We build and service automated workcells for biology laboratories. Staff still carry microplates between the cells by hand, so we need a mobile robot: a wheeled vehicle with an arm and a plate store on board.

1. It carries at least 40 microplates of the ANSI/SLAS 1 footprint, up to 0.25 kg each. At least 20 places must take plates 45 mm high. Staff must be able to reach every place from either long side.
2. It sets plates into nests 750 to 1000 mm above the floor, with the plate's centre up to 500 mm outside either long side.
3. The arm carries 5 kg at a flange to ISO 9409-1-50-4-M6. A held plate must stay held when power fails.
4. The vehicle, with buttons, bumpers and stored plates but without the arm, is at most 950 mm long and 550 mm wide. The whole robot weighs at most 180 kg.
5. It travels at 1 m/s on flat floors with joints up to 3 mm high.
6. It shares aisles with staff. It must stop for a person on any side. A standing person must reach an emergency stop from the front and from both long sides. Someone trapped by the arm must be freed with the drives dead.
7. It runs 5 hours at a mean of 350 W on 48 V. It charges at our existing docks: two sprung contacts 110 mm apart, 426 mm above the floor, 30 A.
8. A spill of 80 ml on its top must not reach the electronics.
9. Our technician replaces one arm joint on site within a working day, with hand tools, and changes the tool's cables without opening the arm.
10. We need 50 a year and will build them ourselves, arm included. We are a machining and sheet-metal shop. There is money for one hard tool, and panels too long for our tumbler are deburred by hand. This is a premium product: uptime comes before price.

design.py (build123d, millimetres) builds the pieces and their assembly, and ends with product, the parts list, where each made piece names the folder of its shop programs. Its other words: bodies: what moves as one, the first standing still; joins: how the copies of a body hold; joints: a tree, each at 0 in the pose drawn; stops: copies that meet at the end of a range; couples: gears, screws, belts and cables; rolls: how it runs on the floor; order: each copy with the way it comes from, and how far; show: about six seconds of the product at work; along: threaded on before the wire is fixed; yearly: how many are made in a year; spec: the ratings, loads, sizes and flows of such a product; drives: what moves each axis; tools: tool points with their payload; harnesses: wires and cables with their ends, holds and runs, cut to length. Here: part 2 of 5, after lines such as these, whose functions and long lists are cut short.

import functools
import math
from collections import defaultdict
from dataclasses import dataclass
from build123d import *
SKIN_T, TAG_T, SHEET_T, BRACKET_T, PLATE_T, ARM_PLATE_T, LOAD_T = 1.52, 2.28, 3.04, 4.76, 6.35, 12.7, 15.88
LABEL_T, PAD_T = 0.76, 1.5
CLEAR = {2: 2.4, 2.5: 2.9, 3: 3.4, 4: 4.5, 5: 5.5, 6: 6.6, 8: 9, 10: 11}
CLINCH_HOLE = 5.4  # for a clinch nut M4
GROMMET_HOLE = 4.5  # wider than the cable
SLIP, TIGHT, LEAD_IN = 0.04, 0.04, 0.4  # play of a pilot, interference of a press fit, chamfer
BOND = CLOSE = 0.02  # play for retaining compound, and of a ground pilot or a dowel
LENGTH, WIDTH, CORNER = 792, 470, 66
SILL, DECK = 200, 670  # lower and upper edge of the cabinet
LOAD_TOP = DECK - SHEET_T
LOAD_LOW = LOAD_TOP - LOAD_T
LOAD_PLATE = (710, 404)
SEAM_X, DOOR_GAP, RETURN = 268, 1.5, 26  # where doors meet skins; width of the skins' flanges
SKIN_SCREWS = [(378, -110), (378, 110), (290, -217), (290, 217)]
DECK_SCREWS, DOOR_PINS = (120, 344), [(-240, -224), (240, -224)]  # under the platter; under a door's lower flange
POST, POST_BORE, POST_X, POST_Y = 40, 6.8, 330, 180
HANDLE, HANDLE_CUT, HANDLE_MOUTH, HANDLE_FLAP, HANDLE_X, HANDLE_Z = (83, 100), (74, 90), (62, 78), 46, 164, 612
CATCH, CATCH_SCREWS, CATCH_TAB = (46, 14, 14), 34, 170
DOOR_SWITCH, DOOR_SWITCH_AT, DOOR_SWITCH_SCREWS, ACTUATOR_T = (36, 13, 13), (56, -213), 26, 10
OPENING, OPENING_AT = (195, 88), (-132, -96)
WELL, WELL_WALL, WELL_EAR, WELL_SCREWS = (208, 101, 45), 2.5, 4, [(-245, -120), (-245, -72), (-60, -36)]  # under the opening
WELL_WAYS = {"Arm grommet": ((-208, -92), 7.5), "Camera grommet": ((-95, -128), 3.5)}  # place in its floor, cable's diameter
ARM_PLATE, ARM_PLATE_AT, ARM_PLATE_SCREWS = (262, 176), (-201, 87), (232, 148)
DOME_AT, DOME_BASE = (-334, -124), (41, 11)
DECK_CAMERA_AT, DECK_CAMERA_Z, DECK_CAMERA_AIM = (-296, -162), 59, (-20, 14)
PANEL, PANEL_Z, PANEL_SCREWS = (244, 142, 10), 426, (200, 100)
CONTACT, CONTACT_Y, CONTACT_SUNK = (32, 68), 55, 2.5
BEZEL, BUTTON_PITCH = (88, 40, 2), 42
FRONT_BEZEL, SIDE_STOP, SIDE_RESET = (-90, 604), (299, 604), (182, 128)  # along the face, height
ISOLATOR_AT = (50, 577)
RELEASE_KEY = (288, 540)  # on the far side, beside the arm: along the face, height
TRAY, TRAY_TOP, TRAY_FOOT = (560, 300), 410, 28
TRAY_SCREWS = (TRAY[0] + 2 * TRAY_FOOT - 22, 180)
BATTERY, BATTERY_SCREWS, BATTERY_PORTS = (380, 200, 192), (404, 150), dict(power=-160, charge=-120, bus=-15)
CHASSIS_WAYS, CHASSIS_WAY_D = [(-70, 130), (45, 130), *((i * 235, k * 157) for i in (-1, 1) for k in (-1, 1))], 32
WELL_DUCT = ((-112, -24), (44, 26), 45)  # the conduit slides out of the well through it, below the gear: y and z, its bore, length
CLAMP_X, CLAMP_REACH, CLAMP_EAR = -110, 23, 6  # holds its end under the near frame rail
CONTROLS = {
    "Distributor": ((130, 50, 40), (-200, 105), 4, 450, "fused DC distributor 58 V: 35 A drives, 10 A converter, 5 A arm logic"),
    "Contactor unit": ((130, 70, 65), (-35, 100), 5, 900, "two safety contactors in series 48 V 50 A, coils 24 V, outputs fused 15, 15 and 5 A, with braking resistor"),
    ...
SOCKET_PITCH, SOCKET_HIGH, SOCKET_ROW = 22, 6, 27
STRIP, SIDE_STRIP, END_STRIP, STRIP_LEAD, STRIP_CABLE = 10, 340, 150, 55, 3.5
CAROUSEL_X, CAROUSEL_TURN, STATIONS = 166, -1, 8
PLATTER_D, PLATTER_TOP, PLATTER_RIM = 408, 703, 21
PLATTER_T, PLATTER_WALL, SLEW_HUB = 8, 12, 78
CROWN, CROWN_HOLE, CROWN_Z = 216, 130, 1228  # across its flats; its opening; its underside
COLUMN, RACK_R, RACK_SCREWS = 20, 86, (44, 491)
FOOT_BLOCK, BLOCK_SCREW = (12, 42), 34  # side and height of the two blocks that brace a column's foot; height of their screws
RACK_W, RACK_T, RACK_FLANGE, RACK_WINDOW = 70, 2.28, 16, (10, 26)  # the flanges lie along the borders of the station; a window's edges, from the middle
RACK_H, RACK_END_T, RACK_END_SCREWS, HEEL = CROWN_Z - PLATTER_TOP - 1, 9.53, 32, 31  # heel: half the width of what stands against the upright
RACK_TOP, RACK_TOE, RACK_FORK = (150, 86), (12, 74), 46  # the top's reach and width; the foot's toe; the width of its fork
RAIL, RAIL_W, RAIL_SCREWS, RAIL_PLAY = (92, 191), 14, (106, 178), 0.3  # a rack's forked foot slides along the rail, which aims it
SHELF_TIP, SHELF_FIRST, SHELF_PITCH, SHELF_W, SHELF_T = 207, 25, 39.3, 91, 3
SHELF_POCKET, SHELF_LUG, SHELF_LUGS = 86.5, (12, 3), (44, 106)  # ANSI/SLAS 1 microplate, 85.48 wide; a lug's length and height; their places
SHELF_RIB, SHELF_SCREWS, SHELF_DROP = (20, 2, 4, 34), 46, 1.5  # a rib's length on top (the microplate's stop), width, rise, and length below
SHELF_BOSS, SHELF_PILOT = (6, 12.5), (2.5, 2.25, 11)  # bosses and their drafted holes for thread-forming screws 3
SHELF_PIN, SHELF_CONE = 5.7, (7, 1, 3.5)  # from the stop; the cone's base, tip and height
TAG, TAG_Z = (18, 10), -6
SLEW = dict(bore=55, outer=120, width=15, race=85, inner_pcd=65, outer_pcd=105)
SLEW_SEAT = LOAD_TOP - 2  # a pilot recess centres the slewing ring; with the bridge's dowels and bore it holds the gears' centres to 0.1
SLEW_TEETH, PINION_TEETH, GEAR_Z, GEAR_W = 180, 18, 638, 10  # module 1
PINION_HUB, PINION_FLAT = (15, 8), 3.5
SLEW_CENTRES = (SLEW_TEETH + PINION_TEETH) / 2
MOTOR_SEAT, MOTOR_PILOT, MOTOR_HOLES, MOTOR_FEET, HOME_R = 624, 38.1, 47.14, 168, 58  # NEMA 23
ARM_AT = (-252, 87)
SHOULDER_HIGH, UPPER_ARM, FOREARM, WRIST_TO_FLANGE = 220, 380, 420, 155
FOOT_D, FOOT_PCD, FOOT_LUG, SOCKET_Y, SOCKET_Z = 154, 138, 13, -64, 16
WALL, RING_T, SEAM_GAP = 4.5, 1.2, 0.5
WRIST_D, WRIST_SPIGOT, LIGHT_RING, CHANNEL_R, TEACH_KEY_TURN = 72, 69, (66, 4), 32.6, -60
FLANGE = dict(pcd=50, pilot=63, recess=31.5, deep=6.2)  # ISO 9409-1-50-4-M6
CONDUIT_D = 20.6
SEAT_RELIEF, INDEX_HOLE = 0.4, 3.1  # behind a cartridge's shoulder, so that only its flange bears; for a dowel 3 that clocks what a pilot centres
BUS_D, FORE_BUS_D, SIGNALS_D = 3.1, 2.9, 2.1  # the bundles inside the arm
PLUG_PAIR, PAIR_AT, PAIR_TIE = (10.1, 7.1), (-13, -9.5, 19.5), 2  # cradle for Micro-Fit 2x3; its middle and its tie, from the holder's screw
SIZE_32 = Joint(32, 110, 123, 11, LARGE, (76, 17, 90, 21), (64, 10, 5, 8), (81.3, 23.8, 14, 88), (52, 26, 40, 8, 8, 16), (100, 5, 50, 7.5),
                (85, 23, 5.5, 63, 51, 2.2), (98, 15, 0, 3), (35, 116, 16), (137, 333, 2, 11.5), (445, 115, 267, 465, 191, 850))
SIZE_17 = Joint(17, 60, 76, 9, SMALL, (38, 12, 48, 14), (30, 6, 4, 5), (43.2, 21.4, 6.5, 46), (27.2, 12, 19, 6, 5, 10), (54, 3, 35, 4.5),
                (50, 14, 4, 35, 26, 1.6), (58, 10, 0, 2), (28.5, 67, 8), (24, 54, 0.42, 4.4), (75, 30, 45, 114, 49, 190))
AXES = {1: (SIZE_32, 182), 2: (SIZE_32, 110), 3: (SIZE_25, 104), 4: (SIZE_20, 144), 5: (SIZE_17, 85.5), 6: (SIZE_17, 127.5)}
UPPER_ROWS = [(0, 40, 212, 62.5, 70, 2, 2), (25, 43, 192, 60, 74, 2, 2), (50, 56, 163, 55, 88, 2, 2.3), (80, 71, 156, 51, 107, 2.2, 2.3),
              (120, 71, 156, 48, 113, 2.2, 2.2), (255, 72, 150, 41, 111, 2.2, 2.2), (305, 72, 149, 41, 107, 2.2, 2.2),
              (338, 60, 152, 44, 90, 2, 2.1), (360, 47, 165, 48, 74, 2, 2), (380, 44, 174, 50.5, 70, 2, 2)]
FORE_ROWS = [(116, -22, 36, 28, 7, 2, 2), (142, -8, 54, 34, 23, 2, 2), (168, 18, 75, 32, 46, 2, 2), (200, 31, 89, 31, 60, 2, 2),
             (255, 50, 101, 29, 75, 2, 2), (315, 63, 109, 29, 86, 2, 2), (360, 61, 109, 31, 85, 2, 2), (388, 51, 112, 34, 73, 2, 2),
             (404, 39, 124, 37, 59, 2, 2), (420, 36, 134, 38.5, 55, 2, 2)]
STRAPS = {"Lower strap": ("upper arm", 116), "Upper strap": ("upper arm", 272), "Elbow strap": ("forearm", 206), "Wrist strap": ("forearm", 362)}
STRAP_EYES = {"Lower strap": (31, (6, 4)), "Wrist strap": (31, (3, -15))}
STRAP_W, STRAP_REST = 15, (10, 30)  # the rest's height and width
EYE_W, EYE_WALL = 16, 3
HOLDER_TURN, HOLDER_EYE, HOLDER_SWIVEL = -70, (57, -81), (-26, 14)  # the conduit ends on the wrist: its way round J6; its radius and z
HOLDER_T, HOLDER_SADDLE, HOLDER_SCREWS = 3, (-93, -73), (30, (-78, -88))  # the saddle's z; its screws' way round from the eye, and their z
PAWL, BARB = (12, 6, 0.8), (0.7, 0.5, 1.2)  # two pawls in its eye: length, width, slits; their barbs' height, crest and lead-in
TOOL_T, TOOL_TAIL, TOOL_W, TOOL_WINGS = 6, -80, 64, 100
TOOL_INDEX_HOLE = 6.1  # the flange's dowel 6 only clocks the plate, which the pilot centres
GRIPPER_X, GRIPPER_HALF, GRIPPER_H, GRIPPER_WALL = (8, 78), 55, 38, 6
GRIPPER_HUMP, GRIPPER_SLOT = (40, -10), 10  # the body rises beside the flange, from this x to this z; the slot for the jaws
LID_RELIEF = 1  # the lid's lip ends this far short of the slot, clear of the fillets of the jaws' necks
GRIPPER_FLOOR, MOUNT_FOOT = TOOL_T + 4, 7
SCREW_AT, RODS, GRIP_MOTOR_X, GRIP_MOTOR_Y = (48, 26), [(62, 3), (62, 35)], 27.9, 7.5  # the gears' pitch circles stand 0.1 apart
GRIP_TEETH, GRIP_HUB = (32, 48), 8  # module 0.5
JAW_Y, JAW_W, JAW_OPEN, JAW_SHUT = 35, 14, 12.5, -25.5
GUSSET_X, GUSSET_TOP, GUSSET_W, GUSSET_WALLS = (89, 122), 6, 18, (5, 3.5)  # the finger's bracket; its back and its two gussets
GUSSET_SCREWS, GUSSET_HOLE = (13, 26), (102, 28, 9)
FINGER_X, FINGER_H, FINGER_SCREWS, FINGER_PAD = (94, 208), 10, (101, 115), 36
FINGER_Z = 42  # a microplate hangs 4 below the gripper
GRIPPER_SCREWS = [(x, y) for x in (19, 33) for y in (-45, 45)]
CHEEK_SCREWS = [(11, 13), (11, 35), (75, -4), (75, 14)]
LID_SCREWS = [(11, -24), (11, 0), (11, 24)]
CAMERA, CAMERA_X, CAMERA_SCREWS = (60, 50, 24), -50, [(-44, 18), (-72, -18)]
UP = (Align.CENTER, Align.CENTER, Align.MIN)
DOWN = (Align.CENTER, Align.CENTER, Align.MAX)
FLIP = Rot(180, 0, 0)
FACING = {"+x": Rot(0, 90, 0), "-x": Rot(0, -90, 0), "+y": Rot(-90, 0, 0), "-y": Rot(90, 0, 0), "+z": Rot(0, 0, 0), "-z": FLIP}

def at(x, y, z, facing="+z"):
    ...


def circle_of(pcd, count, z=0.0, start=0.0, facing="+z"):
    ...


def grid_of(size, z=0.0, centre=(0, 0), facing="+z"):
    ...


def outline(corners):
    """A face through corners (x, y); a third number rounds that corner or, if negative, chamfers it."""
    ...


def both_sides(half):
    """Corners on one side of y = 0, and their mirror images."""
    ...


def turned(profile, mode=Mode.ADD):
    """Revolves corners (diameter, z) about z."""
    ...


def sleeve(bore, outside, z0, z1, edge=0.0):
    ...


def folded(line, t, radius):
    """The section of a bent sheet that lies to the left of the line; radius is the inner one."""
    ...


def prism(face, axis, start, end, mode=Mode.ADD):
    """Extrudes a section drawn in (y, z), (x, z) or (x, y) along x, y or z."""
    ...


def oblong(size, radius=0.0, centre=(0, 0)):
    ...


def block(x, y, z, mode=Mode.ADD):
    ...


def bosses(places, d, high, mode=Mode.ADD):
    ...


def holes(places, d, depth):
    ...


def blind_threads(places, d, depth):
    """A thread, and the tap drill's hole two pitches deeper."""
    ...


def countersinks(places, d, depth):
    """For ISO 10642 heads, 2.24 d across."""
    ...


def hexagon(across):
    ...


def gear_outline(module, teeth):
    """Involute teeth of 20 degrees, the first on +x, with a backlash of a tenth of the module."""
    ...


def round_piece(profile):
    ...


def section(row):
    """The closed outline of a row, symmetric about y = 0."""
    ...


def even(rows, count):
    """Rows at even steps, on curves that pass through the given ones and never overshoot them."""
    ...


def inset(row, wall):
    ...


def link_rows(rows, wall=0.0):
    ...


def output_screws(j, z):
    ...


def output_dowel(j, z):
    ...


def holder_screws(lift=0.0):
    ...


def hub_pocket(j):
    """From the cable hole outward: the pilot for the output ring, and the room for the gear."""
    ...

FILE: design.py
def make_plug_holder():
    """The plug pair snaps into its cradle, and the long tail is tied to its tongue."""
    (x, y, z), (wide, high), wall = PAIR_AT, PLUG_PAIR, 1.2
    floor, roof, bed = z - high / 2, z + high / 2, z - BUS_D / 2 - 0.2
    half = [(wide / 2, floor), (wide / 2, roof), (wide / 2 - 0.4, roof + 0.1), (wide / 2, roof + 1), (wide / 2 + wall, roof + 1), (wide / 2 + wall, floor - 2)]
    with BuildPart() as holder:
        bosses([Pos()], 7, floor)
        prism(outline([(0, 3), (x, 3, -4), (x, y), (x + 5, y), (x + 5, -3), (0, -3)]), "z", floor - 2, floor)
        prism(outline([(y + u, v) for u, v in half] + [(y - u, v) for u, v in half[::-1]]), "x", x - 5, x + 5)
        block((x, PAIR_TIE + 3.5), (y - 2, y + 2), (floor - 2, floor))
        block((PAIR_TIE - 2, PAIR_TIE + 3.5), (y - 2, y + 2), (floor - 2, bed))
        block((PAIR_TIE + 2, PAIR_TIE + 3.5), (y - 3.2, y + 3.2), (floor - 2, bed))
        holes([Pos(0, 0, floor)], CLEAR[3], floor)
    return holder.part


def strap_rows(name, lift):
    body, z = STRAPS[name]
    rows, out = even(link_rows(UPPER_ROWS if body == "upper arm" else FORE_ROWS), 120), []
    for level in (z - STRAP_W / 2, z + STRAP_W / 2):
        a, b = next((a, b) for a, b in zip(rows, rows[1:]) if b[1] > level)
        out.append(inset([u + (v - u) * (level - a[1]) / (b[1] - a[1]) for u, v in zip(a, b)], -lift))
    return out


def strap_root(name):
    return Pos(round(min(row[2] for row in strap_rows(name, 0))), 0, STRAPS[name][1])


def strap_eye(name):
    reach, swivel = STRAP_EYES[name]
    return strap_root(name) * Pos(-reach, 0) * Rot(*swivel, 0)


def strap(name):
    """A rubber band round the link, with its buckle, and an eye that grips the conduit or a rest that keeps it off the paint."""
    middle = section([(u + v) / 2 for u, v in zip(*strap_rows(name, 3.5))])
    with BuildPart() as band:
        add(Solid.make_loft([section(row) for row in strap_rows(name, 2.5)]))
        with Locations(Plane(middle @ 0.68, x_dir=middle % 0.68, z_dir=(0, 0, 1))):
            Box(18, 4.4, STRAP_W + 2)
            with Locations((-4, -2), (4, -2)):
                Box(4, 2, STRAP_W - 3, mode=Mode.SUBTRACT)
        if name in STRAP_EYES:
            eye, neck = strap_eye(name), 6 - STRAP_EYES[name][0]
            extrude(strap_root(name) * outline(both_sides([(neck, 9), (8, 11)])), STRAP_W / 2 - 1, both=True)
            holes([eye * Pos(0, 0, 1.25 * EYE_W)], CONDUIT_D + 1.5, 2.5 * EYE_W)
            add(eye * round_piece(sleeve(CONDUIT_D, CONDUIT_D + 2 * EYE_WALL, -EYE_W / 2, EYE_W / 2)))
        else:
            high, wide = STRAP_REST
            extrude(strap_root(name) * outline(both_sides([(-high, wide / 2, 8), (12, wide / 2 + 8)])), STRAP_W / 2 - 1, both=True)
        add(Solid.make_loft([section(row) for row in strap_rows(name, 0)]), mode=Mode.SUBTRACT)
    return band.part


WRIST_EYE = Rot(0, 0, HOLDER_TURN) * Pos(HOLDER_EYE[0], 0, HOLDER_EYE[1]) * Rot(0, 0, HOLDER_SWIVEL[0]) * Rot(HOLDER_SWIVEL[1], 0, 0) * FACING["+y"]


def make_wrist_holder():
    """Grips the conduit's end beside the light ring: it is pushed in until two pawls catch behind its last corrugation."""
    (r, z), (low, top), skin = HOLDER_EYE, HOLDER_SADDLE, SIZE_17.skin
    turn, outer = Rot(0, 0, HOLDER_TURN), skin / 2 + HOLDER_T
    (long, wide, slit), (high, crest, lead), mouth = PAWL, BARB, EYE_W / 2
    with BuildPart() as eye:
        turned([(CONDUIT_D, mouth - crest - lead), (CONDUIT_D, mouth), (CONDUIT_D - 2 * high, mouth), (CONDUIT_D - 2 * high, mouth - crest)])
        Box(wide, 2 * CONDUIT_D, EYE_W, mode=Mode.INTERSECT)
        turned(sleeve(CONDUIT_D, CONDUIT_D + 2 * EYE_WALL, -mouth, mouth))
        with Locations(*circle_of(wide + slit, 2, mouth)):
            Box(slit, 2 * CONDUIT_D, long, align=DOWN, mode=Mode.SUBTRACT)
    with BuildPart() as holder:
        turned(sleeve(0, 2 * outer + 1, low, top))
        prism(turn * oblong((30, 33), 0, (outer - 10, 9)), "z", low, top, Mode.INTERSECT)
        prism(turn * outline(both_sides([(outer - 2, 4), (r - 2, 4)])), "z", z - 8, z + 8)
        holes([WRIST_EYE * Pos(0, 0, 2 * EYE_W)], CONDUIT_D + 1.5, 4 * EYE_W)
        add(WRIST_EYE * eye.part)
        holes([Pos()], skin, EYE_W - low)
        bosses(holder_screws(HOLDER_T - 1), 6.5, 3, Mode.SUBTRACT)
        holes(holder_screws(HOLDER_T), CLEAR[3], HOLDER_T + 1)
    return holder.part


# ================================================================ foot and tool flange
FOOT_LOW = AXES[1][1] - SHOULDER_HIGH  # the mounting face, as J1's z
FLANGE_FACE = AXES[6][1] - WRIST_TO_FLANGE  # the tool's face, as J6's z


def foot_profile():
    j, top = SIZE_32, SIZE_32.mouth - SEAM_GAP
    return [(104, -j.output[3], 3), (104, FOOT_LOW, -LEAD_IN), (FOOT_D, FOOT_LOW, -0.5), (FOOT_D, FOOT_LOW + 9, 12), (j.skin + 6, 8, 80), (j.skin, top),
            *hub_pocket(j)[::-1]]


def lug_pocket():
    return oblong((36, 17), 8.4, (9.5, 0))


def foot_dowels(z, facing="+z"):
    return circle_of(FOOT_PCD, 2, z, 0, facing)


def make_foot():
    j = SIZE_32
    with BuildPart() as foot:
        turned(foot_profile())
        for place in circle_of(FOOT_PCD, 4, 0, 45):
            prism(place * lug_pocket(), "z", FOOT_LOW + FOOT_LUG, 40, Mode.SUBTRACT)
        holes(circle_of(FOOT_PCD, 4, FOOT_LOW + FOOT_LUG, 45), CLEAR[8], FOOT_LUG)
        holes(foot_dowels(FOOT_LOW, "-z"), 6.1, 9)
        block((-50, 50), (-90, SOCKET_Y), (FOOT_LOW, 40), Mode.SUBTRACT)
        holes([at(0, SOCKET_Y, FOOT_LOW + SOCKET_Z, "-y")], 20, 16)  # M20 x 1.5 for the M23 socket
        holes(output_screws(j, -j.output[3]), CLEAR[j.output[2]], j.output[3])
        holes(output_dowel(j, 0), INDEX_HOLE, j.output[3])
    return foot.part


def wrist_end_profile():
    j, top, web = SIZE_17, SIZE_17.mouth - SEAM_GAP - LIGHT_RING[1], -SIZE_17.output[3]
    return [(WRIST_SPIGOT - SLIP, web, -0.3), (WRIST_SPIGOT - SLIP, web + 2), (WRIST_D, web + 2, -0.3), (WRIST_D, top), (j.od + 1.5, top, -LEAD_IN), *hub_pocket(j)[-2::-1]]


def flange_screws(z):
    return circle_of(FLANGE["pcd"], 4, z, 22, "-z")


def make_wrist_end():
    j = SIZE_17
    with BuildPart() as end:
        turned(wrist_end_profile())
        holes(output_screws(j, -j.output[3]), CLEAR[j.output[2]], j.output[3])
        holes(output_dowel(j, 0), INDEX_HOLE, j.output[3])
        holes(flange_screws(-j.output[3]), 4, j.output[3] + 2)
        holes([Pos(0, -CHANNEL_R, j.mouth)], 2.6, 40)  # the light ring's leads
    return end.part


def tool_flange_profile():
    low, rim = FLANGE_FACE, -SIZE_17.output[3] + 2
    return [(0, low + FLANGE["deep"]), (FLANGE["recess"], low + FLANGE["deep"]), (FLANGE["recess"], low, -LEAD_IN), (FLANGE["pilot"] - SLIP, low, -0.5), (FLANGE["pilot"] - SLIP, low + 6.5),
            (WRIST_D, low + 6.5, -1.5), (WRIST_D, rim, -0.3), (WRIST_SPIGOT, rim, -0.3), (WRIST_SPIGOT, low + 11), (0, low + 11)]


def make_tool_flange():
    with BuildPart() as flange:
        turned(tool_flange_profile())
        holes(circle_of(FLANGE["pcd"], 4, FLANGE_FACE, 45, "-z"), 6, 11)
        holes(circle_of(FLANGE["pcd"], 1, FLANGE_FACE, -90, "-z"), 6, 11)  # dowel, H7
        holes(flange_screws(FLANGE_FACE), CLEAR[4], 11)
        holes(flange_screws(FLANGE_FACE), 7.5, 4.2)
    return flange.part


def make_light_ring():
    top = SIZE_17.mouth - SEAM_GAP
    return round_piece(sleeve(SIZE_17.od + 1.5, WRIST_D + 1, top - LIGHT_RING[1], top, 0.3))


def make_teach_key():
    with BuildPart() as key:
        turned(sleeve(WRIST_D, WRIST_D + 2, 2, SIZE_17.mouth - SEAM_GAP - LIGHT_RING[1]))
        prism(outline([(-6, 2, 2), (6, 2, 2), (6, 15, 2), (1.5, 15), (1.5, 30), (-1.5, 30), (-1.5, 15), (-6, 15, 2)]), "y", -50, 0, Mode.INTERSECT)
    return key.part


# ================================================================ gripper
GRIPPER_TOP = TOOL_T + GRIPPER_H
GRIPPER_LIP, HUMP_FLOOR = SCREW_AT[1] - GRIPPER_SLOT / 2, GRIPPER_HUMP[1] + GRIPPER_FLOOR - TOOL_T
CHEEK_PLUG, CHEEK_HOLE = (26, 30), 16
GRIPPER_SOCKET = at(GRIPPER_X[0], -38, 24, "-x")


def make_tool_plate():
    half = [(TOOL_TAIL, TOOL_W / 2, 8), (GRIPPER_X[0], TOOL_W / 2, 8), (GRIPPER_X[0], TOOL_WINGS / 2, 4), (GRIPPER_HUMP[0] - 0.5, TOOL_WINGS / 2, 2)]
    with BuildPart() as plate:
        prism(outline(both_sides(half)), "z", 0, TOOL_T)
        turned([(0, -3), (FLANGE["recess"] - SLIP, -3, -LEAD_IN), (FLANGE["recess"] - SLIP, 0), (0, 0)])
        countersinks(circle_of(FLANGE["pcd"], 4, TOOL_T - 0.1, 45), 6, TOOL_T)
        holes([Pos(-FLANGE["pcd"] / 2, 0, TOOL_T)], TOOL_INDEX_HOLE, TOOL_T)
        holes([Pos(x, y, TOOL_T) for x, y in GRIPPER_SCREWS + CAMERA_SCREWS], CLEAR[3], TOOL_T)
    return plate.part


def motor_mount_screws(z, facing="+z"):
    return [at(GRIP_MOTOR_X + side * 6, 17, z, facing) for side in (-1, 1)]


def make_gripper_body():
    (x0, x1), (step, crest), floor, wall = GRIPPER_X, GRIPPER_HUMP, GRIPPER_FLOOR, GRIPPER_WALL
    with BuildPart() as body:
        prism(outline([(x0, TOOL_T), (step, TOOL_T), (step, crest), (x1, crest), (x1, GRIPPER_LIP), (x1 - wall, GRIPPER_LIP), (x1 - wall, HUMP_FLOOR), (step + wall, HUMP_FLOOR),
                       (step + wall, floor), (x0 + wall, floor), (x0 + wall, GRIPPER_TOP), (x0, GRIPPER_TOP)]), "y", -GRIPPER_HALF, GRIPPER_HALF)
        holes([GRIPPER_SOCKET], 12, wall)
        holes([Pos(x, y, floor) for x, y in GRIPPER_SCREWS], 3, 4)
        countersinks(motor_mount_screws(TOOL_T + 0.1, "-z"), 3, 4)
        blind_threads([Pos(x, y, GRIPPER_TOP) for x, y in LID_SCREWS], 3, 6)
        for side, facing in ((-1, "-y"), (1, "+y")):
            blind_threads([at(x, side * GRIPPER_HALF, z, facing) for x, z in CHEEK_SCREWS], 3, 7)
    return body.part


def make_socket_cheek():
    """Seats the rods and the lead screw. Drawn flat: its y is the tool's z."""
    (x0, x1), (step, crest) = GRIPPER_X, GRIPPER_HUMP
    with BuildPart() as plate:
        prism(outline([(x0, 0, 3), (step - 12, crest, 6), (x1, crest, 1), (x1, GRIPPER_TOP, 1), (x0, GRIPPER_TOP, 1)]), "z", 0, SHEET_T)
        holes([Pos(*p, SHEET_T) for p in CHEEK_SCREWS], 3.2, SHEET_T)
        holes([Pos(*p, SHEET_T) for p in RODS], 4, SHEET_T)
        holes([Pos(*SCREW_AT, SHEET_T)], 7, SHEET_T)
        holes([Pos(*CHEEK_PLUG, SHEET_T)], CHEEK_HOLE, SHEET_T)
    return plate.part


def make_blanking_plug():
    """Shuts the hole through which the lead screw is greased; z = 0 is the cheek's outer face."""
    neck, tip, head = CHEEK_HOLE - 0.1, -SHEET_T - 1.5, CHEEK_HOLE + 4
    return round_piece([(0, 0), (neck - 2, 0), (neck - 2, tip), (neck - 0.4, tip), (neck + 0.6, -SHEET_T), (neck, -SHEET_T), (neck, 0), (head, 0), (head, 3, 1.5), (0, 3)])


def make_gripper_lid():
    with BuildPart() as lid:
        prism(folded([(GRIPPER_X[1] + 2.5, GRIPPER_LIP + GRIPPER_SLOT + LID_RELIEF), (GRIPPER_X[1] + 2.5, GRIPPER_TOP + SKIN_T), (GRIPPER_X[0] - 1, GRIPPER_TOP + SKIN_T)], SKIN_T, SKIN_T),
              "y", -GRIPPER_HALF - SHEET_T, GRIPPER_HALF + SHEET_T)
        holes([Pos(x, y, GRIPPER_TOP + SKIN_T) for x, y in LID_SCREWS], CLEAR[3], SKIN_T)
    return lid.part


def make_motor_mount():
    floor, foot, face = GRIPPER_FLOOR, GRIPPER_FLOOR + MOUNT_FOOT, GRIP_MOTOR_Y - 2.5
    with BuildPart() as mount:
        prism(outline([(face, floor), (21, floor), (21, foot), (GRIP_MOTOR_Y, foot), (GRIP_MOTOR_Y, 33), (face, 33)]), "x", GRIP_MOTOR_X - 10, GRIP_MOTOR_X + 10)
        holes(motor_mount_screws(foot), 3, MOUNT_FOOT)
        holes([at(GRIP_MOTOR_X, face, SCREW_AT[1], "-y")], 6.1, 2.5)
        holes([at(GRIP_MOTOR_X + side * 5.5, face, SCREW_AT[1], "-y") for side in (-1, 1)], 2.2, 2.5)
    return mount.part


def make_jaw():
    """Its neck passes the body's slot, and its head carries the finger's bracket. Drawn flat, about its middle: its y is the tool's z."""
    mid, neck, face = SCREW_AT[1], GRIPPER_SLOT / 2 - 1, GUSSET_X[0]
    (x, top), (_, low), back = RODS[0], RODS[1], face - 7
    with BuildPart() as jaw:
        prism(outline([(SCREW_AT[0] - 8, mid - 8, 3), (x - 8, mid - 12, 4), (x - 8, top - 7, 3), (x + 8, top - 7, 3), (x + 8, mid - neck, 3.5), (back, mid - neck, 3.5),
                       (back, GUSSET_TOP, 2), (face, GUSSET_TOP), (face, low + 7), (back, low + 7, 2), (back, mid + neck, 3.5), (x + 8, mid + neck, 3.5),
                       (x + 8, low + 7, 3), (x - 8, low + 7, 3), (SCREW_AT[0] - 8, mid + 8, 3)]), "z", -JAW_W / 2, JAW_W / 2)
        holes([Pos(*SCREW_AT, JAW_W / 2)], 10, JAW_W)
        holes([Pos(*p, JAW_W / 2) for p in RODS], 8, JAW_W)
        blind_threads([at(face, z, 0, "+x") for z in GUSSET_SCREWS], 4, 8)
    return jaw.part


def make_finger_bracket():
    """An angle with two gussets, the same on both jaws; y = 0 is its middle."""
    (back, tip), (wall, gusset), half = GUSSET_X, GUSSET_WALLS, GUSSET_W / 2
    upper, lower, (x, z, d) = FINGER_Z - FINGER_H / 2, FINGER_Z + FINGER_H / 2, GUSSET_HOLE
    with BuildPart() as bracket:
        prism(outline([(back, GUSSET_TOP), (back + wall + 1, GUSSET_TOP, 1), (tip, upper - 1, 2), (tip, lower, 1), (back, lower, 1)]), "y", -half, half)
        prism(oblong((GUSSET_W - 2 * gusset, 2 * upper), 5), "x", back + wall, tip, Mode.SUBTRACT)
        holes([at(back + wall, 0, level, "+x") for level in GUSSET_SCREWS], CLEAR[4], wall)
        holes([at(x, half, z, "+y")], d, GUSSET_W)
        holes([at(spot, half, FINGER_Z, "+y") for spot in FINGER_SCREWS], 3, GUSSET_W)
    return bracket.part


def make_finger():
    with BuildPart() as finger:
        prism(oblong((FINGER_X[1] - FINGER_X[0], FINGER_H), 2, (sum(FINGER_X) / 2, FINGER_Z)), "z", 0, PLATE_T)
        holes([Pos(x, FINGER_Z, PLATE_T) for x in FINGER_SCREWS], 3.2, PLATE_T)
    return finger.part


def make_finger_pad():
    with BuildPart() as pad:
        prism(oblong((FINGER_PAD, FINGER_H - 1), 1, (FINGER_X[1] - 2 - FINGER_PAD / 2, FINGER_Z)), "z", 0, PAD_T)
    return pad.part


SPIGOT = (GRIPPER_HALF - 0.1, GRIPPER_HALF + SHEET_T - 0.2)  # shoulder and end of the rods and of the lead screw


def with_spigots(middle):
    half = [*middle, (4 - SLIP, SPIGOT[0]), (4 - SLIP, SPIGOT[1], -0.3), (0, SPIGOT[1])]
    return [(c[0], -c[1], *c[2:]) for c in half[::-1]] + half


def guide_rod_profile():
    return with_spigots([(6 - SLIP, SPIGOT[0], -0.3)])


def make_lead_screw():
    """The wheel's seat is knurled, and drawn plain"""
    return round_piece(with_spigots([(6.5 + TIGHT, 2), (5.9, 2), (5.9, SPIGOT[0])]))


def grip_gear_profile(teeth):
    tip = 0.5 * (teeth + 2)
    return [(3, -2), (tip, -2), (tip, 2), (GRIP_HUB, 2), (GRIP_HUB, 6), (3, 6)] if teeth == GRIP_TEETH[0] else sleeve(6.5, tip, -2, 2)


GRIP_SET_SCREW = at(0, GRIP_HUB / 2, 4, "+y")


def grip_gear(teeth):
    with BuildPart() as gear:
        prism(gear_outline(0.5, teeth), "z", -2, 2)
        if teeth == GRIP_TEETH[0]:
            bosses([Pos(0, 0, 2)], GRIP_HUB, 4)
            holes([GRIP_SET_SCREW], 2, GRIP_HUB / 2)
        holes([Pos(0, 0, 6)], grip_gear_profile(teeth)[0][0], 8)
    return gear.part


def make_grip_motor_shaft():
    with BuildPart() as shaft:
        turned(sleeve(0, 2.97, -5.8, GRIP_MOTOR_Y + 6, 0.2))
        block((-2, 2), (1, 2), (GRIP_MOTOR_Y, GRIP_MOTOR_Y + 6), Mode.SUBTRACT)
    return shaft.part


def make_grip_motor():
    with BuildPart() as motor:
        turned([(3.2, -6), (0, -6), (0, -40), (16, -40, -0.5), (16, 0), (6, 0), (6, 2), (3.2, 2)])
        holes(circle_of(11, 2), 2, 4)
    return motor.part


def make_tool_camera():
    with BuildPart() as camera:
        prism(oblong(CAMERA, 6, (CAMERA_X, 0)), "z", TOOL_T, TOOL_T + CAMERA[2])
        chamfer(camera.edges().group_by(Axis.Z)[-1], 2)
        bosses([Pos(CAMERA_X, 0, TOOL_T + CAMERA[2])], 40, 3)
        holes([Pos(CAMERA_X, 0, TOOL_T + CAMERA[2] + 3)], 18, 4)
        holes([at(x, y, TOOL_T, "-z") for x, y in CAMERA_SCREWS], 3, 6)
    return camera.part


# ================================================================ carousel
def station(k):
    return Rot(0, 0, 360 * k / STATIONS)


def column_places(z, facing="+z"):
    return circle_of(2 * RACK_R - COLUMN, STATIONS, z, 0, facing)


def block_places(z, facing="+z"):
    return [station(k) * at(RACK_R - COLUMN / 2, side * (COLUMN + FOOT_BLOCK[0]) / 2, z, facing) for k in range(STATIONS) for side in (-1, 1)]


def rail_screws(z):
    return [station(k) * Pos(r, 0, z) for k in range(STATIONS) for r in RAIL_SCREWS]


def tag_places():
    return circle_of(PLATTER_D - 1, STATIONS, TAG_Z, 0, "+x")


def make_platter():
    """Its top is z = 0."""
    seat_z, inside = SLEW_SEAT + SLEW["width"] - PLATTER_TOP, PLATTER_D - 2 * PLATTER_WALL
    with BuildPart() as platter:
        turned([(0, 0), (PLATTER_D, 0), (PLATTER_D, -PLATTER_RIM), (inside, -PLATTER_RIM), (inside, -PLATTER_T), (SLEW_HUB, -PLATTER_T),
                (SLEW_HUB, seat_z), (SLEW["bore"] - SLIP, seat_z), (SLEW["bore"] - SLIP, -25.4), (0, -25.4)])
        holes(column_places(0), CLEAR[6], PLATTER_T)
        holes(block_places(0), CLEAR[4], PLATTER_T)
        holes(rail_screws(0), 3, PLATTER_T)
        holes(circle_of(SLEW["inner_pcd"], 4), CLEAR[5], 26)
        bosses(tag_places(), 60, 5, Mode.SUBTRACT)
        blind_threads(tag_places(), 4, 9)
    return platter.part


def make_crown_plate():
    with BuildPart() as crown:
        with BuildSketch() as octagon:
            RegularPolygon(CROWN / 2, STATIONS, major_radius=False, rotation=180 / STATIONS)
            fillet(octagon.vertices(), 10)
        extrude(amount=PLATE_T)
        holes([Pos(0, 0, PLATE_T)], CROWN_HOLE, PLATE_T)
        holes(column_places(PLATE_T), CLEAR[6], PLATE_T)
    return crown.part


def make_column():
    high = CROWN_Z - PLATTER_TOP
    with BuildPart() as column:
        Box(COLUMN, COLUMN, high, align=UP)
        blind_threads([at(0, 0, 0, "-z"), at(0, 0, high)], 6, 16)
        holes([at(0, COLUMN / 2, BLOCK_SCREW, "+y")], 4, COLUMN)
        holes([at(COLUMN / 2, 0, z, "+x") for z in RACK_SCREWS], 5, COLUMN)
    return column.part


def make_foot_block():
    side, high = FOOT_BLOCK
    with BuildPart() as brace:
        Box(side, side, high, align=UP)
        blind_threads([FLIP], 4, 10)
        holes([at(0, side / 2, BLOCK_SCREW, "+y")], CLEAR[4], side)
    return brace.part


def make_station_rail():
    (start, end), half = RAIL, RAIL_W / 2
    with BuildPart() as rail:
        prism(outline(both_sides([(start, half, 1), (end, half, 3)])), "z", 0, SHEET_T)
        countersinks([Pos(r, 0, SHEET_T - 0.1) for r in RAIL_SCREWS], 3, SHEET_T)
    return rail.part


def shelf_levels(count):
    return [SHELF_FIRST + k * SHELF_PITCH * 12 / count for k in range(count)]


def flared(half):
    """From the heel outward, between the upright's flanges, to that half width."""
    return [(0, HEEL), ((half - HEEL) / math.tan(math.pi / STATIONS), half)]


def rack_end_screws():
    """Across and up: those of the foot, and of the top."""
    return [(side * RACK_END_SCREWS / 2, z) for z in (RACK_END_T / 2, RACK_H - RACK_END_T / 2) for side in (-1, 1)]


def shelf_screws(level):
    return [(side * SHELF_SCREWS / 2, level - SHELF_DROP) for side in (-1, 1)]

def rack(count):
    """A channel with two edge flanges. Drawn on its back: its y is the height above the platter."""
    levels, (inner, outer) = shelf_levels(count), RACK_WINDOW
    tip = Vector(RACK_W / 2, 0) + Vector(0, RACK_FLANGE).rotate(Axis.Z, -180 / STATIONS)
    with BuildPart() as upright:
        prism(folded([(-tip.X, tip.Y), (-RACK_W / 2, 0), (RACK_W / 2, 0), (tip.X, tip.Y)], RACK_T, 2.5), "y", 0, RACK_H)
        with BuildSketch():
            for low, top in zip(levels, levels[1:] + [RACK_H - RACK_END_T]):
                with Locations(*[(side * (inner + outer) / 2, (low + top) / 2 - SHELF_DROP) for side in (-1, 1)]):
                    RectangleRounded(outer - inner, top - low - 18, 4)
            RectangleRounded(RAIL_W + 2, 2 * SHEET_T + 2, 1)  # passes over the station's rail
        extrude(amount=RACK_T, mode=Mode.SUBTRACT)
        holes([Pos(*spot, RACK_T) for level in levels for spot in shelf_screws(level)], CLEAR[3], RACK_T)
        holes([Pos(*spot, RACK_T) for spot in rack_end_screws()], CLEAR[4], RACK_T)
        holes([Pos(0, z, RACK_T) for z in RACK_SCREWS], CLEAR[5], RACK_T)
    return upright.part


def rack_end(corners):
    """Its back, x = 0, is screwed to the upright."""
    with BuildPart() as plate:
        prism(outline(corners), "z", 0, RACK_END_T)
        blind_threads([at(0, y, z, "-x") for y, z in rack_end_screws()[:2]], 4, 11)
    return plate.part


def make_rack_foot():
    toe, slot = PLATTER_D / 2 - RACK_R - RACK_T, (RAIL_W + RAIL_PLAY) / 2
    instep, half = toe - RACK_TOE[0], RACK_TOE[1] / 2
    return rack_end(both_sides([(instep, slot, 2), (0, slot, -2), (0, RACK_FORK / 2, 1), (instep, RACK_FORK / 2, 5), (instep, half, 2), (toe, half, 2)]))


def make_rack_top():
    reach, wide = RACK_TOP
    return rack_end(both_sides([*flared(wide / 2), (reach - RACK_R - RACK_T, wide / 2, 6)]))


def make_shelf():
    """A flat nest with four low lugs, whose inner faces lead a microplate in. Its top, the mould's parting, is z = 0, its back x = 0."""
    long, half, pocket = SHELF_TIP - RACK_R - RACK_T, SHELF_W / 2, SHELF_POCKET / 2
    (stop, wide, rise, rib), (lug, high), (base, tip, cone), (boss, deep) = SHELF_RIB, SHELF_LUG, SHELF_CONE, SHELF_BOSS
    patch = lambda x, y, z: Pos(0, 0, z) * oblong((x[1] - x[0], abs(y[1] - y[0])), 0, (sum(x) / 2, sum(y) / 2))
    plan = lambda draft: both_sides([(x, y - draft) for x, y in flared(half)] + [(long - 6, half - draft), (long - draft, half - 6)])
    with BuildPart() as shelf:
        loft([outline(plan(0)), Pos(0, 0, -SHELF_T) * outline(plan(0.1))], ruled=True)
        for side in (-1, 1):
            across = lambda width: [side * (SHELF_SCREWS + k * width) / 2 for k in (-1, 1)]
            for z, up, foot, crest in ((0, 1, stop, stop - 3), (-SHELF_T, -1, rib, 12)):
                loft([patch((0, foot), across(wide), z), patch((0, crest), across(wide - 0.3), z + up * rise)], ruled=True)
                loft([patch((0, deep), across(boss), z), patch((0, deep - 0.2), across(boss - 0.4), z + up * (boss - SHELF_T) / 2)], ruled=True)
            for x in SHELF_LUGS:
                loft([patch((x - lug / 2, x + lug / 2), (side * pocket, side * half), 0),
                      patch((x + 1 - lug / 2, x - 1 + lug / 2), (side * (pocket + 1.4), side * (half - 0.1)), high)], ruled=True)
        with Locations((stop + SHELF_PIN, 0)):
            Cone(base / 2, tip / 2, cone, align=UP)
        with Locations((stop + SHELF_PIN, 0, -SHELF_T)):
            Cone(base / 2 - 1, tip / 2, cone, align=UP, mode=Mode.SUBTRACT)
        with Locations([at(0, y, z, "+x") for y, z in shelf_screws(0)]):
            Cone(SHELF_PILOT[0] / 2, SHELF_PILOT[1] / 2, SHELF_PILOT[2], align=UP, mode=Mode.SUBTRACT)
    return shelf.part


def make_station_tag():
    with BuildPart() as tag:
        prism(oblong(TAG, 1), "z", 0, TAG_T)
        holes([Pos(0, 0, TAG_T)], CLEAR[4], TAG_T)
    return tag.part


def slew_gear_profile():
    top = SLEW_SEAT - GEAR_Z
    return [(44, 0, -0.5), (SLEW_TEETH + 2, 0), (SLEW_TEETH + 2, GEAR_W), (SLEW_HUB, GEAR_W), (SLEW_HUB, top, -0.5), (SLEW["bore"] - SLIP, top),
            (SLEW["bore"] - SLIP, top + 3, -LEAD_IN), (44, top + 3)]


def make_slew_gear():
    with BuildPart() as gear:
        prism(gear_outline(1, SLEW_TEETH), "z", 0, GEAR_W)
        holes([Pos(0, 0, GEAR_W)], 60, GEAR_W)
        turned([slew_gear_profile()[0], (SLEW_HUB, 0), *slew_gear_profile()[4:]])
        holes(circle_of(SLEW["inner_pcd"], 4, 0, 45, "-z"), CLEAR[5], 40)
        holes([Pos(HOME_R, 0, GEAR_W)], 20, GEAR_W)  # the home sensor finds this hole
    return gear.part


def pinion_profile():
    (hub_d, long), tip = PINION_HUB, PINION_TEETH + 2
    return [(8, -1 - long), (hub_d, -1 - long), (hub_d, -1), (tip, -1), (tip, GEAR_W + 1), (8, GEAR_W + 1)]


PINION_SET_SCREW = at(0, PINION_HUB[0] / 2, -1 - PINION_HUB[1] / 2, "+y")


def make_pinion():
    with BuildPart() as pinion:
        prism(gear_outline(1, PINION_TEETH), "z", -1, GEAR_W + 1)
        bosses([at(0, 0, -1, "-z")], *PINION_HUB)
        holes([PINION_SET_SCREW], 3, PINION_HUB[0] / 2)
        holes([Pos(0, 0, GEAR_W + 1)], 8, GEAR_W + 2 + PINION_HUB[1])
    return pinion.part


def make_carousel_motor_shaft():
    top = GEAR_Z + GEAR_W + 1 - MOTOR_SEAT
    with BuildPart() as shaft:
        turned(sleeve(0, 7.98, -12, top, 0.4))
        block((-4, 4), (PINION_FLAT, 4), (top - 20, top), Mode.SUBTRACT)
    return shaft.part


def bridge_screws(z, x=0.0, facing="+z"):
    return grid_of((30, MOTOR_FEET), z, (x + 5, 0), facing)


def bridge_dowels(z, x=0.0):
    return [Pos(x + 5, side * MOTOR_FEET / 2, z) for side in (-1, 1)]


def make_motor_bridge():
    t, top = SHEET_T, LOAD_LOW - MOTOR_SEAT - SHEET_T
    with BuildPart() as bridge:
        prism(folded([(-93, top), (-65, top), (-65, 0), (65, 0), (65, top), (93, top)], t, t), "x", -23, 33)
        prism(oblong((88, 62), 4, (-11, 0)), "z", 0, t)
        holes([Pos(0, 0, t)], MOTOR_PILOT + SLIP, t)
        holes(grid_of((MOTOR_HOLES, MOTOR_HOLES), t), CLINCH_HOLE, t)
        holes([Pos(HOME_R - SLEW_CENTRES, 0, t)], 12.4, t)
        holes(bridge_screws(top + t), CLEAR[5], t)
        holes(bridge_dowels(top + t), 3 + CLOSE, t)
    return bridge.part


def make_slew_outer_ring():
    with BuildPart() as ring:
        turned(sleeve(SLEW["race"] + 0.1, SLEW["outer"], 0, SLEW["width"], 0.6))
        holes(circle_of(SLEW["outer_pcd"], 8, SLEW["width"]), 5.5, SLEW["width"])
        holes(circle_of(SLEW["outer_pcd"], 8, SLEW["width"]), 9.5, 5.4)
    return ring.part


def make_slew_inner_ring():
    with BuildPart() as ring:
        turned(sleeve(SLEW["bore"], SLEW["race"], 0, SLEW["width"], 0.6))
        holes(circle_of(SLEW["inner_pcd"], 8, SLEW["width"]), 5, SLEW["width"])
    return ring.part


def make_carousel_motor():
    with BuildPart() as motor:
        prism(oblong((57, 57), 4), "z", -5, 0)
        prism(oblong((57, 57), -17), "z", -118, -5)
        bosses([Pos()], MOTOR_PILOT, 1.6)
        holes([Pos(0, 0, 1.6)], 8.15, 14)
        holes(grid_of((MOTOR_HOLES, MOTOR_HOLES)), 4.5, 5)
    return motor.part


# ================================================================ cabinet
def both_ends(spots, z, facing="+z"):
    return [at(side * x, side * y, z, facing) for side in (1, -1) for x, y in spots]


def on_front(y, z, out=0.0):
    """On the front skin, looking outward, with y up."""
    return Plane((-LENGTH / 2 - out, y, z), x_dir=(0, -1, 0), z_dir=(-1, 0, 0)).location


def on_side(x, z, y=-WIDTH / 2):
    return Plane((x, y, z), x_dir=(1, 0, 0), z_dir=(0, -1, 0)).location


def end_shell():
    """A skin round the +x end, with flanges turned in at both edges."""
    x, y, t = LENGTH / 2, WIDTH / 2, SKIN_T
    prism(folded([(SEAM_X, -y), (x, -y), (x, y), (SEAM_X, y)], t, CORNER - t), "z", SILL + 2 * t, LOAD_TOP - 2 * t)
    for z, up in ((SILL, 1), (LOAD_TOP, -1)):
        hook = lambda edge, side: folded([(side * edge, z + 9 * up), (side * edge, z), (side * (edge - RETURN), z)][::-side * up], t, t)
        prism(hook(x, 1), "y", CORNER + 10 - y, y - CORNER - 10)
        for side in (-1, 1):
            prism(hook(y, side), "x", SEAM_X + 4, x - CORNER - 10)


def bezel_buttons(place):
    return [place * Pos(side * BUTTON_PITCH / 2, 0, 0) for side in (-1, 1)]


def skin(front):
    with BuildPart() as shell:
        end_shell()
        holes([Pos(x, y, SILL + SKIN_T) for x, y in SKIN_SCREWS], CLINCH_HOLE, SKIN_T)
        holes([Pos(x, y, LOAD_TOP) for x, y in SKIN_SCREWS], CLEAR[4], SKIN_T)  # the deck's studs locate the upper edge
        holes([on_side(*SIDE_STOP)], 22.3, SKIN_T)
        face = lambda y, z: Rot(0, 0, 180) * on_front(y, z)
        if front:
            holes(bezel_buttons(face(*FRONT_BEZEL)), 22.3, SKIN_T)
            holes([face(*ISOLATOR_AT)], 40.4, SKIN_T)
            holes([on_side(*RELEASE_KEY)], 22.3, SKIN_T)
            holes([face(side * CONTACT_Y, PANEL_Z) for side in (-1, 1)], 40, SKIN_T)
            holes([face(0, PANEL_Z) * p for p in grid_of(PANEL_SCREWS)], CLEAR[3], SKIN_T)
        else:  # the fan's grille
            holes([face(0, PANEL_Z + 60) * p for p in circle_of(16, 6) + circle_of(33, 12) + circle_of(50, 18) + circle_of(67, 24)], 6.2, SKIN_T)
            holes([face(0, PANEL_Z + 60) * p for p in grid_of((71.5, 71.5))], CLEAR[4], SKIN_T)
    return shell.part


def make_door():
    t, x, y = SKIN_T, SEAM_X - DOOR_GAP, -WIDTH / 2
    with BuildPart() as door:
        prism(folded([(-x, y + 14), (-x, y), (x, y), (x, y + 14)], t, t), "z", SILL + 2 * t, LOAD_TOP - 1)
        for side in (-1, 1):
            prism(folded([(y, SILL + 9), (y, SILL), (y + 20, SILL)], t, t), "x", *sorted((side * 30, side * (x - 6))))
            prism(oblong(HANDLE_CUT, 2, (side * HANDLE_X, HANDLE_Z)), "y", y, y + t, Mode.SUBTRACT)
        holes([Pos(*p, SILL + t) for p in DOOR_PINS], 7, t)
    return door.part


def make_handle():
    body = (HANDLE_CUT[0] - 0.4, HANDLE_CUT[1] - 0.4)
    with BuildPart() as handle:
        prism(oblong(HANDLE, 3), "z", 0, 2)
        chamfer(handle.edges().group_by(Axis.Z)[-1], 1)
        prism(oblong(body, 2.5), "z", -20, 0)
        for side in (-1, 1):  # barbs behind the door's sheet
            prism(outline([(side * body[0] / 2, -SKIN_T), (side * (body[0] / 2 + 0.7), -SKIN_T), (side * body[0] / 2, -6)]), "y", -8, 8)
        prism(oblong((body[0] - 3, body[1] - 3), 2), "z", -18.5, 0, Mode.SUBTRACT)
        prism(oblong(HANDLE_MOUTH, 3), "z", 0, 2, Mode.SUBTRACT)
        prism(oblong((HANDLE_MOUTH[0] - 2, HANDLE_FLAP + 2), 2, (0, (HANDLE_MOUTH[1] - HANDLE_FLAP) / 2 + 1)), "z", -1.5, 1.5)  # the fingers hook behind this flap
    return handle.part


def catch_places():
    low = Pos(0, -WIDTH / 2 + SKIN_T + CATCH[1] / 2, SILL)
    return [Rot(0, 0, turn) * p for turn in (0, 180) for p in (low, low * Pos(0, 0, LOAD_LOW - SILL) * Rot(0, 180, 0))]


def make_door_magnet():
    with BuildPart() as catch:
        Box(CATCH[0], CATCH[1] - 1, 3, align=UP)
        Box(25, CATCH[1], CATCH[2], align=UP)
        holes(circle_of(CATCH_SCREWS, 2, 3), CLEAR[3], 3)
    return catch.part


def door_switches(z):
    return both_ends([DOOR_SWITCH_AT], z, "-z")


def make_door_switch():
    with BuildPart() as switch:
        prism(oblong(DOOR_SWITCH, 2), "z", 0, DOOR_SWITCH[2])
        holes(circle_of(DOOR_SWITCH_SCREWS, 2, DOOR_SWITCH[2]), CLEAR[3], DOOR_SWITCH[2])
    return switch.part


def make_door_actuator():
    return flat_plate(DOOR_SWITCH, 2, ACTUATOR_T)


def make_cable_well():
    """Shuts the deck's opening from below and holds 0.1 l of a spill; its rim is z = 0"""
    deep, wall, (axis, bore, long) = WELL[2], WELL_WALL, WELL_DUCT
    mouth = OPENING_AT[0] + WELL[0] / 2 - wall
    with BuildPart() as well:
        prism(oblong(WELL, 10, OPENING_AT), "z", -deep, 0)
        for spot in WELL_SCREWS:
            prism(oblong((22, 22), 5, spot), "z", -WELL_EAR, 0)
        prism(oblong((WELL[0] - 2 * wall, WELL[1] - 2 * wall), 10 - wall, OPENING_AT), "z", wall - deep, 0, Mode.SUBTRACT)
        prism(oblong((bore[0] + 4 * wall, bore[1] + 4 * wall), 12 + 2 * wall, axis), "x", mouth, mouth + long)
        prism(oblong(bore, 12, axis), "x", mouth, mouth + long, Mode.SUBTRACT)
        holes([Pos(*spot) for spot in WELL_SCREWS], CLEAR[4], WELL_EAR)
        for spot, d in WELL_WAYS.values():
            holes([Pos(*spot, wall - deep)], d + GROMMET_HOLE, wall)
    return well.part


def sealing_grommet(d, wall=WELL_WALL):
    hole, rim = d + GROMMET_HOLE, d + 2 * GROMMET_HOLE
    return round_piece([(d, 1.5), (rim, 1.5, 1), (rim, 0), (hole, 0), (hole, -wall), (hole + 1, -wall), (hole - 1, -wall - 2), (d, -wall - 2)])


def make_light_grommet():
    return sealing_grommet(STRIP_CABLE, SHEET_T)


def make_arm_grommet():
    return sealing_grommet(WELL_WAYS["Arm grommet"][1])


def make_camera_grommet():
    return sealing_grommet(WELL_WAYS["Camera grommet"][1])


def make_deck_cover():
    with BuildPart() as deck:
        prism(oblong((LENGTH, WIDTH), CORNER), "z", 0, SHEET_T)
        prism(oblong(OPENING, 6, OPENING_AT), "z", 0, SHEET_T, Mode.SUBTRACT)
        holes([Pos(CAROUSEL_X, 0, SHEET_T)], SLEW["outer"] + 2, SHEET_T)
        holes(grid_of(ARM_PLATE_SCREWS, SHEET_T, ARM_PLATE_AT), CLEAR[8], SHEET_T)
        holes([Pos(*DOME_AT, SHEET_T)], 12.5, SHEET_T)
        holes(both_ends(SKIN_SCREWS, SHEET_T), 4, SHEET_T)
        holes(grid_of(DECK_SCREWS, SHEET_T, (CAROUSEL_X, 0)), CLEAR[4], SHEET_T)
    return deck.part


def make_load_plate():
    """Carries arm and carousel"""
    t = LOAD_T
    with BuildPart() as plate:
        with BuildSketch():
            RectangleRounded(*LOAD_PLATE, 8)
            RectangleRounded(CATCH_TAB, WIDTH - 8, 8)
            add(oblong(OPENING, 8, OPENING_AT), mode=Mode.SUBTRACT)
            for side in (-1, 1):
                add(oblong((190, 62), 20, (115, side * 118)), mode=Mode.SUBTRACT)
        extrude(amount=t)
        fillet([e for e in plate.edges().filter_by(Axis.Z) if abs(abs(e.center().X) - CATCH_TAB / 2) + abs(abs(e.center().Y) - LOAD_PLATE[1] / 2) < 0.01], 7)
        holes([Pos(CAROUSEL_X, 0, t)], SLEW["race"] + 3, t)
        holes([Pos(CAROUSEL_X, 0, t)], SLEW["outer"] + CLOSE, LOAD_TOP - SLEW_SEAT)
        holes([Pos(CAROUSEL_X, 0, 0) * p for p in circle_of(SLEW["outer_pcd"], 8, t)], 5, t)
        holes(bridge_screws(t, CAROUSEL_X + SLEW_CENTRES), 5, t)
        holes(bridge_dowels(t, CAROUSEL_X + SLEW_CENTRES), 3, t)
        holes(grid_of(ARM_PLATE_SCREWS, t, ARM_PLATE_AT), 8, t)
        countersinks(grid_of((2 * POST_X, 2 * POST_Y), t - 0.1), 8, t)
        holes([Pos(*DOME_AT, t)], 12, t)
        holes([Pos(*spot, t) for spot in WELL_SCREWS] + grid_of(DECK_SCREWS, t, (CAROUSEL_X, 0)), 4, t)
        holes([place * p for place in door_switches(0) for p in circle_of(DOOR_SWITCH_SCREWS, 2)], 3, t)
        holes(grid_of((CATCH_SCREWS, WIDTH - 2 * SKIN_T - CATCH[1]), t), 3, t)
    return plate.part


def make_arm_plate():
    t, foot = ARM_PLATE_T, Pos(ARM_AT[0] - ARM_PLATE_AT[0], ARM_AT[1] - ARM_PLATE_AT[1])
    with BuildPart() as plate:
        prism(oblong(ARM_PLATE, 12), "z", 0, t)
        holes(grid_of(ARM_PLATE_SCREWS, t), CLEAR[8], t)
        holes(grid_of(ARM_PLATE_SCREWS, t), 14, 8.2)
        holes([foot * p for p in circle_of(FOOT_PCD, 4, t, 45)], 8, t)
        holes([foot * p for p in foot_dowels(t)], 6, t)
    return plate.part


def extrusion_outline():
    """40 x 40 with four slots of 8."""
    side = [(20, -18.5), (20, -4.1), (15.7, -4.1), (15.7, -10), (13, -10), (7.8, -4.8)]
    side += [(x, -y) for x, y in side[::-1]]
    return [(x * c - y * s, x * s + y * c) for c, s in ((1, 0), (0, 1), (-1, 0), (0, -1)) for x, y in side]


def extrusion(long, tapped):
    with BuildPart() as bar:
        prism(outline(extrusion_outline()), "z", 0, long)
        holes([Pos(0, 0, long)], POST_BORE, long)
        if tapped:
            holes([at(0, 0, long)], 8, 24)
    return bar.part


def make_slot_nut():
    """Its origin lies on the extrusion's face."""
    with BuildPart() as nut:
        prism(outline([(-3.9, -3), (3.9, -3), (3.9, -4.3), (6.8, -4.3), (6.8, -8.5), (3.5, -11), (-3.5, -11), (-6.8, -8.5), (-6.8, -4.3), (-3.9, -4.3)]), "x", -11, 11)
        holes([Pos()], 6, 12)
    return nut.part


def make_frame_bracket():
    with BuildPart() as bracket:
        prism(outline([(0, 0), (40, 0), (40, 6), (6, 40), (0, 40)]), "y", -18, 18)
        block((6, 40), (-14, 14), (6, 40), Mode.SUBTRACT)
        holes([at(24, 0, 6), at(6, 0, 24, "+x")], CLEAR[6], 6)
    return bracket.part


def control_screws(name, z):
    size, place = CONTROLS[name][:2]
    return [Pos(place[0] + side * (size[0] / 2 + 6), place[1], z) for side in (-1, 1)]


def make_tray():
    """Bridges the battery and carries the controls"""
    t, x, high = SHEET_T, TRAY[0] / 2, TRAY_TOP - SILL
    with BuildPart() as tray:
        prism(folded([(x + TRAY_FOOT, t), (x, t), (x, high), (-x, high), (-x, t), (-x - TRAY_FOOT, t)], t, t), "y", -TRAY[1] / 2, TRAY[1] / 2)
        holes([p for name in CONTROLS for p in control_screws(name, high)], CLINCH_HOLE, t)
        holes(grid_of(TRAY_SCREWS, t), CLEAR[6], t)
        prism(oblong((200, 120), 15, (0, high / 2)), "x", -x, x, Mode.SUBTRACT)
    return tray.part


def socket_places(name):
    size, _, count = CONTROLS[name][:3]
    row = min(count, size[0] // SOCKET_PITCH)
    pitch = max(SOCKET_PITCH, (size[0] - 10) // row)
    return ([Pos((k - (row - 1) / 2) * pitch, 0, size[2]) for k in range(row)]
            + [Pos((2 * k + 1 + row - count) * pitch, SOCKET_ROW, size[2]) for k in range(count - row)])


def control(name):
    size = CONTROLS[name][0]
    with BuildPart() as unit:
        prism(oblong(size, 3), "z", 0, size[2])
        prism(oblong((size[0] + 24, size[1] - 16), 3), "z", 0, 2)
        with Locations(*socket_places(name)):
            Box(19, 22, SOCKET_HIGH, align=UP)
        holes(circle_of(size[0] + 12, 2, 2), CLEAR[4], 2)
    return unit.part


def make_battery():
    with BuildPart() as battery:
        prism(oblong(BATTERY, 6), "z", 0, BATTERY[2])
        prism(oblong((BATTERY_SCREWS[0] + 22, BATTERY[1] - 16), 4), "z", 0, 3)
        with Locations(*[at(x, BATTERY[1] / 2, 130, "+y") for x in BATTERY_PORTS.values()]):
            Box(24, 16, SOCKET_HIGH, align=UP)
        holes(grid_of(BATTERY_SCREWS, 3), CLEAR[6], 3)
    return battery.part


def make_charging_panel():
    with BuildPart() as panel:
        prism(oblong(PANEL, 26), "z", 0, PANEL[2])
        for side in (-1, 1):
            prism(oblong((CONTACT[0] + 0.4, CONTACT[1] + 0.4), 3.5, (side * CONTACT_Y, 0)), "z", PANEL[2] - CONTACT_SUNK, PANEL[2], Mode.SUBTRACT)
        holes(circle_of(2 * CONTACT_Y, 2, PANEL[2]), CLEAR[6], PANEL[2])
        blind_threads(grid_of(PANEL_SCREWS, facing="-z"), 3, 5.5)
    return panel.part


def flat_plate(size, radius, t, hole=0.0, hole_at=(0, 0)):
    with BuildPart() as plate:
        prism(oblong(size, radius), "z", 0, t)
        if hole:
            holes([Pos(*hole_at, t)], hole, t)
    return plate.part


def make_button_bezel():
    with BuildPart() as bezel:
        with BuildSketch():
            SlotOverall(*BEZEL[:2])
        extrude(amount=BEZEL[2])
        holes(bezel_buttons(Pos(0, 0, BEZEL[2])), 22.3, BEZEL[2])
    return bezel.part


def panel_nut(d):
    with BuildPart() as nut:
        prism(hexagon(d + 5 + (d > 30)), "z", 0, 4)
        holes([Pos(0, 0, 4)], d, 4)
    return nut.part


def make_isolator():
    with BuildPart() as switch:
        turned([(0, -48), (36, -48, -1), (36, -14), (40, -14), (40, 0), (55, 0), (55, 8, 3), (46, 14, 3), (0, 14)])
        prism(oblong((10, 44), 4), "z", 14, 24)
    return switch.part


DECK_CAMERA_FACE = Pos(0, 0, DECK_CAMERA_Z) * Rot(0, 0, DECK_CAMERA_AIM[0]) * Rot(-DECK_CAMERA_AIM[1], 0, 0) * at(0, -15, 0, "-y")


def make_deck_camera():
    with BuildPart() as camera:
        turned([(0, 0), (52, 0), (52, 3, 2), (14, 8, 10), (12, 39), (0, 39)])
        with Locations((0, 0, DECK_CAMERA_Z)):
            Sphere(24)
        bosses([DECK_CAMERA_FACE], 50, 20, Mode.SUBTRACT)
    return camera.part


def make_tie_mount():
    with BuildPart() as mount:
        prism(oblong((19, 19), 2), "z", 0, 1.2)
        block((-4, 4), (-4, 4), (0, 4))
        block((-2.2, 2.2), (-4, 4), (1.2, 2.8), Mode.SUBTRACT)
    return mount.part


CLAMP_EYE = at(0, CLAMP_REACH, CONDUIT_D / 2 + EYE_WALL, "+x")


def make_conduit_clamp():
    r, y = CONDUIT_D / 2 + EYE_WALL, CLAMP_REACH
    with BuildPart() as clamp:
        prism(outline([(-9, 0), (y + r, 0), (y + r, 2 * r, r - 1), (y - r, 2 * r, r - 1), (y - r, CLAMP_EAR), (-9, CLAMP_EAR)]), "x", -9, 9)
        holes([CLAMP_EYE * Pos(0, 0, 9)], CONDUIT_D, 18)
        holes([Pos(0, 0, CLAMP_EAR)], CLEAR[6], CLAMP_EAR)
    return clamp.part


def make_edge_clip():
    """Pushes onto the tray's edge and carries the bridge for a tie."""
    with BuildPart() as clip:
        block((-4, 4), (-6, 6), (-10, 4))
        block((-SHEET_T / 2, SHEET_T / 2), (-6, 6), (-10, 0), Mode.SUBTRACT)
        block((-2.2, 2.2), (-6, 6), (1.2, 2.8), Mode.SUBTRACT)
    return clip.part


def make_grommet():
    d = CHASSIS_WAY_D
    return round_piece([(d - 5, 2, 1), (d + 6, 2, 1), (d + 6, 0), (d, 0), (d, -PLATE_T), (d + 6, -PLATE_T), (d + 6, -PLATE_T - 2, 1), (d - 5, -PLATE_T - 2, 1)])


def make_fan():
    with BuildPart() as fan:
        prism(oblong((80, 80), 4), "z", 0, 25)
        turned(sleeve(34, 76, 0, 25), Mode.SUBTRACT)
        with Locations(*[p * Rot(50, 0, 0) for p in circle_of(55, 7, 12.5)]):
            Box(23, 18, 1.2)
        for d in (46, 62):
            turned(sleeve(d - 2, d + 2, 23.5, 25))
        with Locations(Pos(0, 0, 24.25) * Rot(0, 0, 45), Pos(0, 0, 24.25) * Rot(0, 0, -45)):
            Box(84, 3, 1.5)
        holes(grid_of((71.5, 71.5), 25), 4, 25)
    return fan.part


# ================================================================ chassis
def foot_brackets(i, k):
    return [Pos(i * POST_X, k * POST_Y, SILL) * Rot(0, 0, turn) * Pos(POST / 2, 0) for turn in (-90 * k, 90 + 90 * i)]


def make_chassis_plate():
    t = PLATE_T
    with BuildPart() as plate:
        prism(oblong((LENGTH - 8, WIDTH - 8), CORNER - 4), "z", 0, t)
        prism(oblong((300, 130), 20), "z", 0, t, Mode.SUBTRACT)
        holes([Pos(x, y, t) for x, y in CHASSIS_WAYS], CHASSIS_WAY_D, t)
        holes([p * Pos(24, 0, t - SILL) for i in (-1, 1) for k in (-1, 1) for p in foot_brackets(i, k)], 6, t)
        holes(both_ends(SKIN_SCREWS, t), 4.8, t)
        holes(both_ends(DOOR_PINS, t), 3, t)
        holes(grid_of(BATTERY_SCREWS, t) + grid_of(TRAY_SCREWS, t), 6, t)
        holes(grid_of((CATCH_SCREWS, WIDTH - 2 * SKIN_T - CATCH[1]), t), 3, t)
    return plate.part
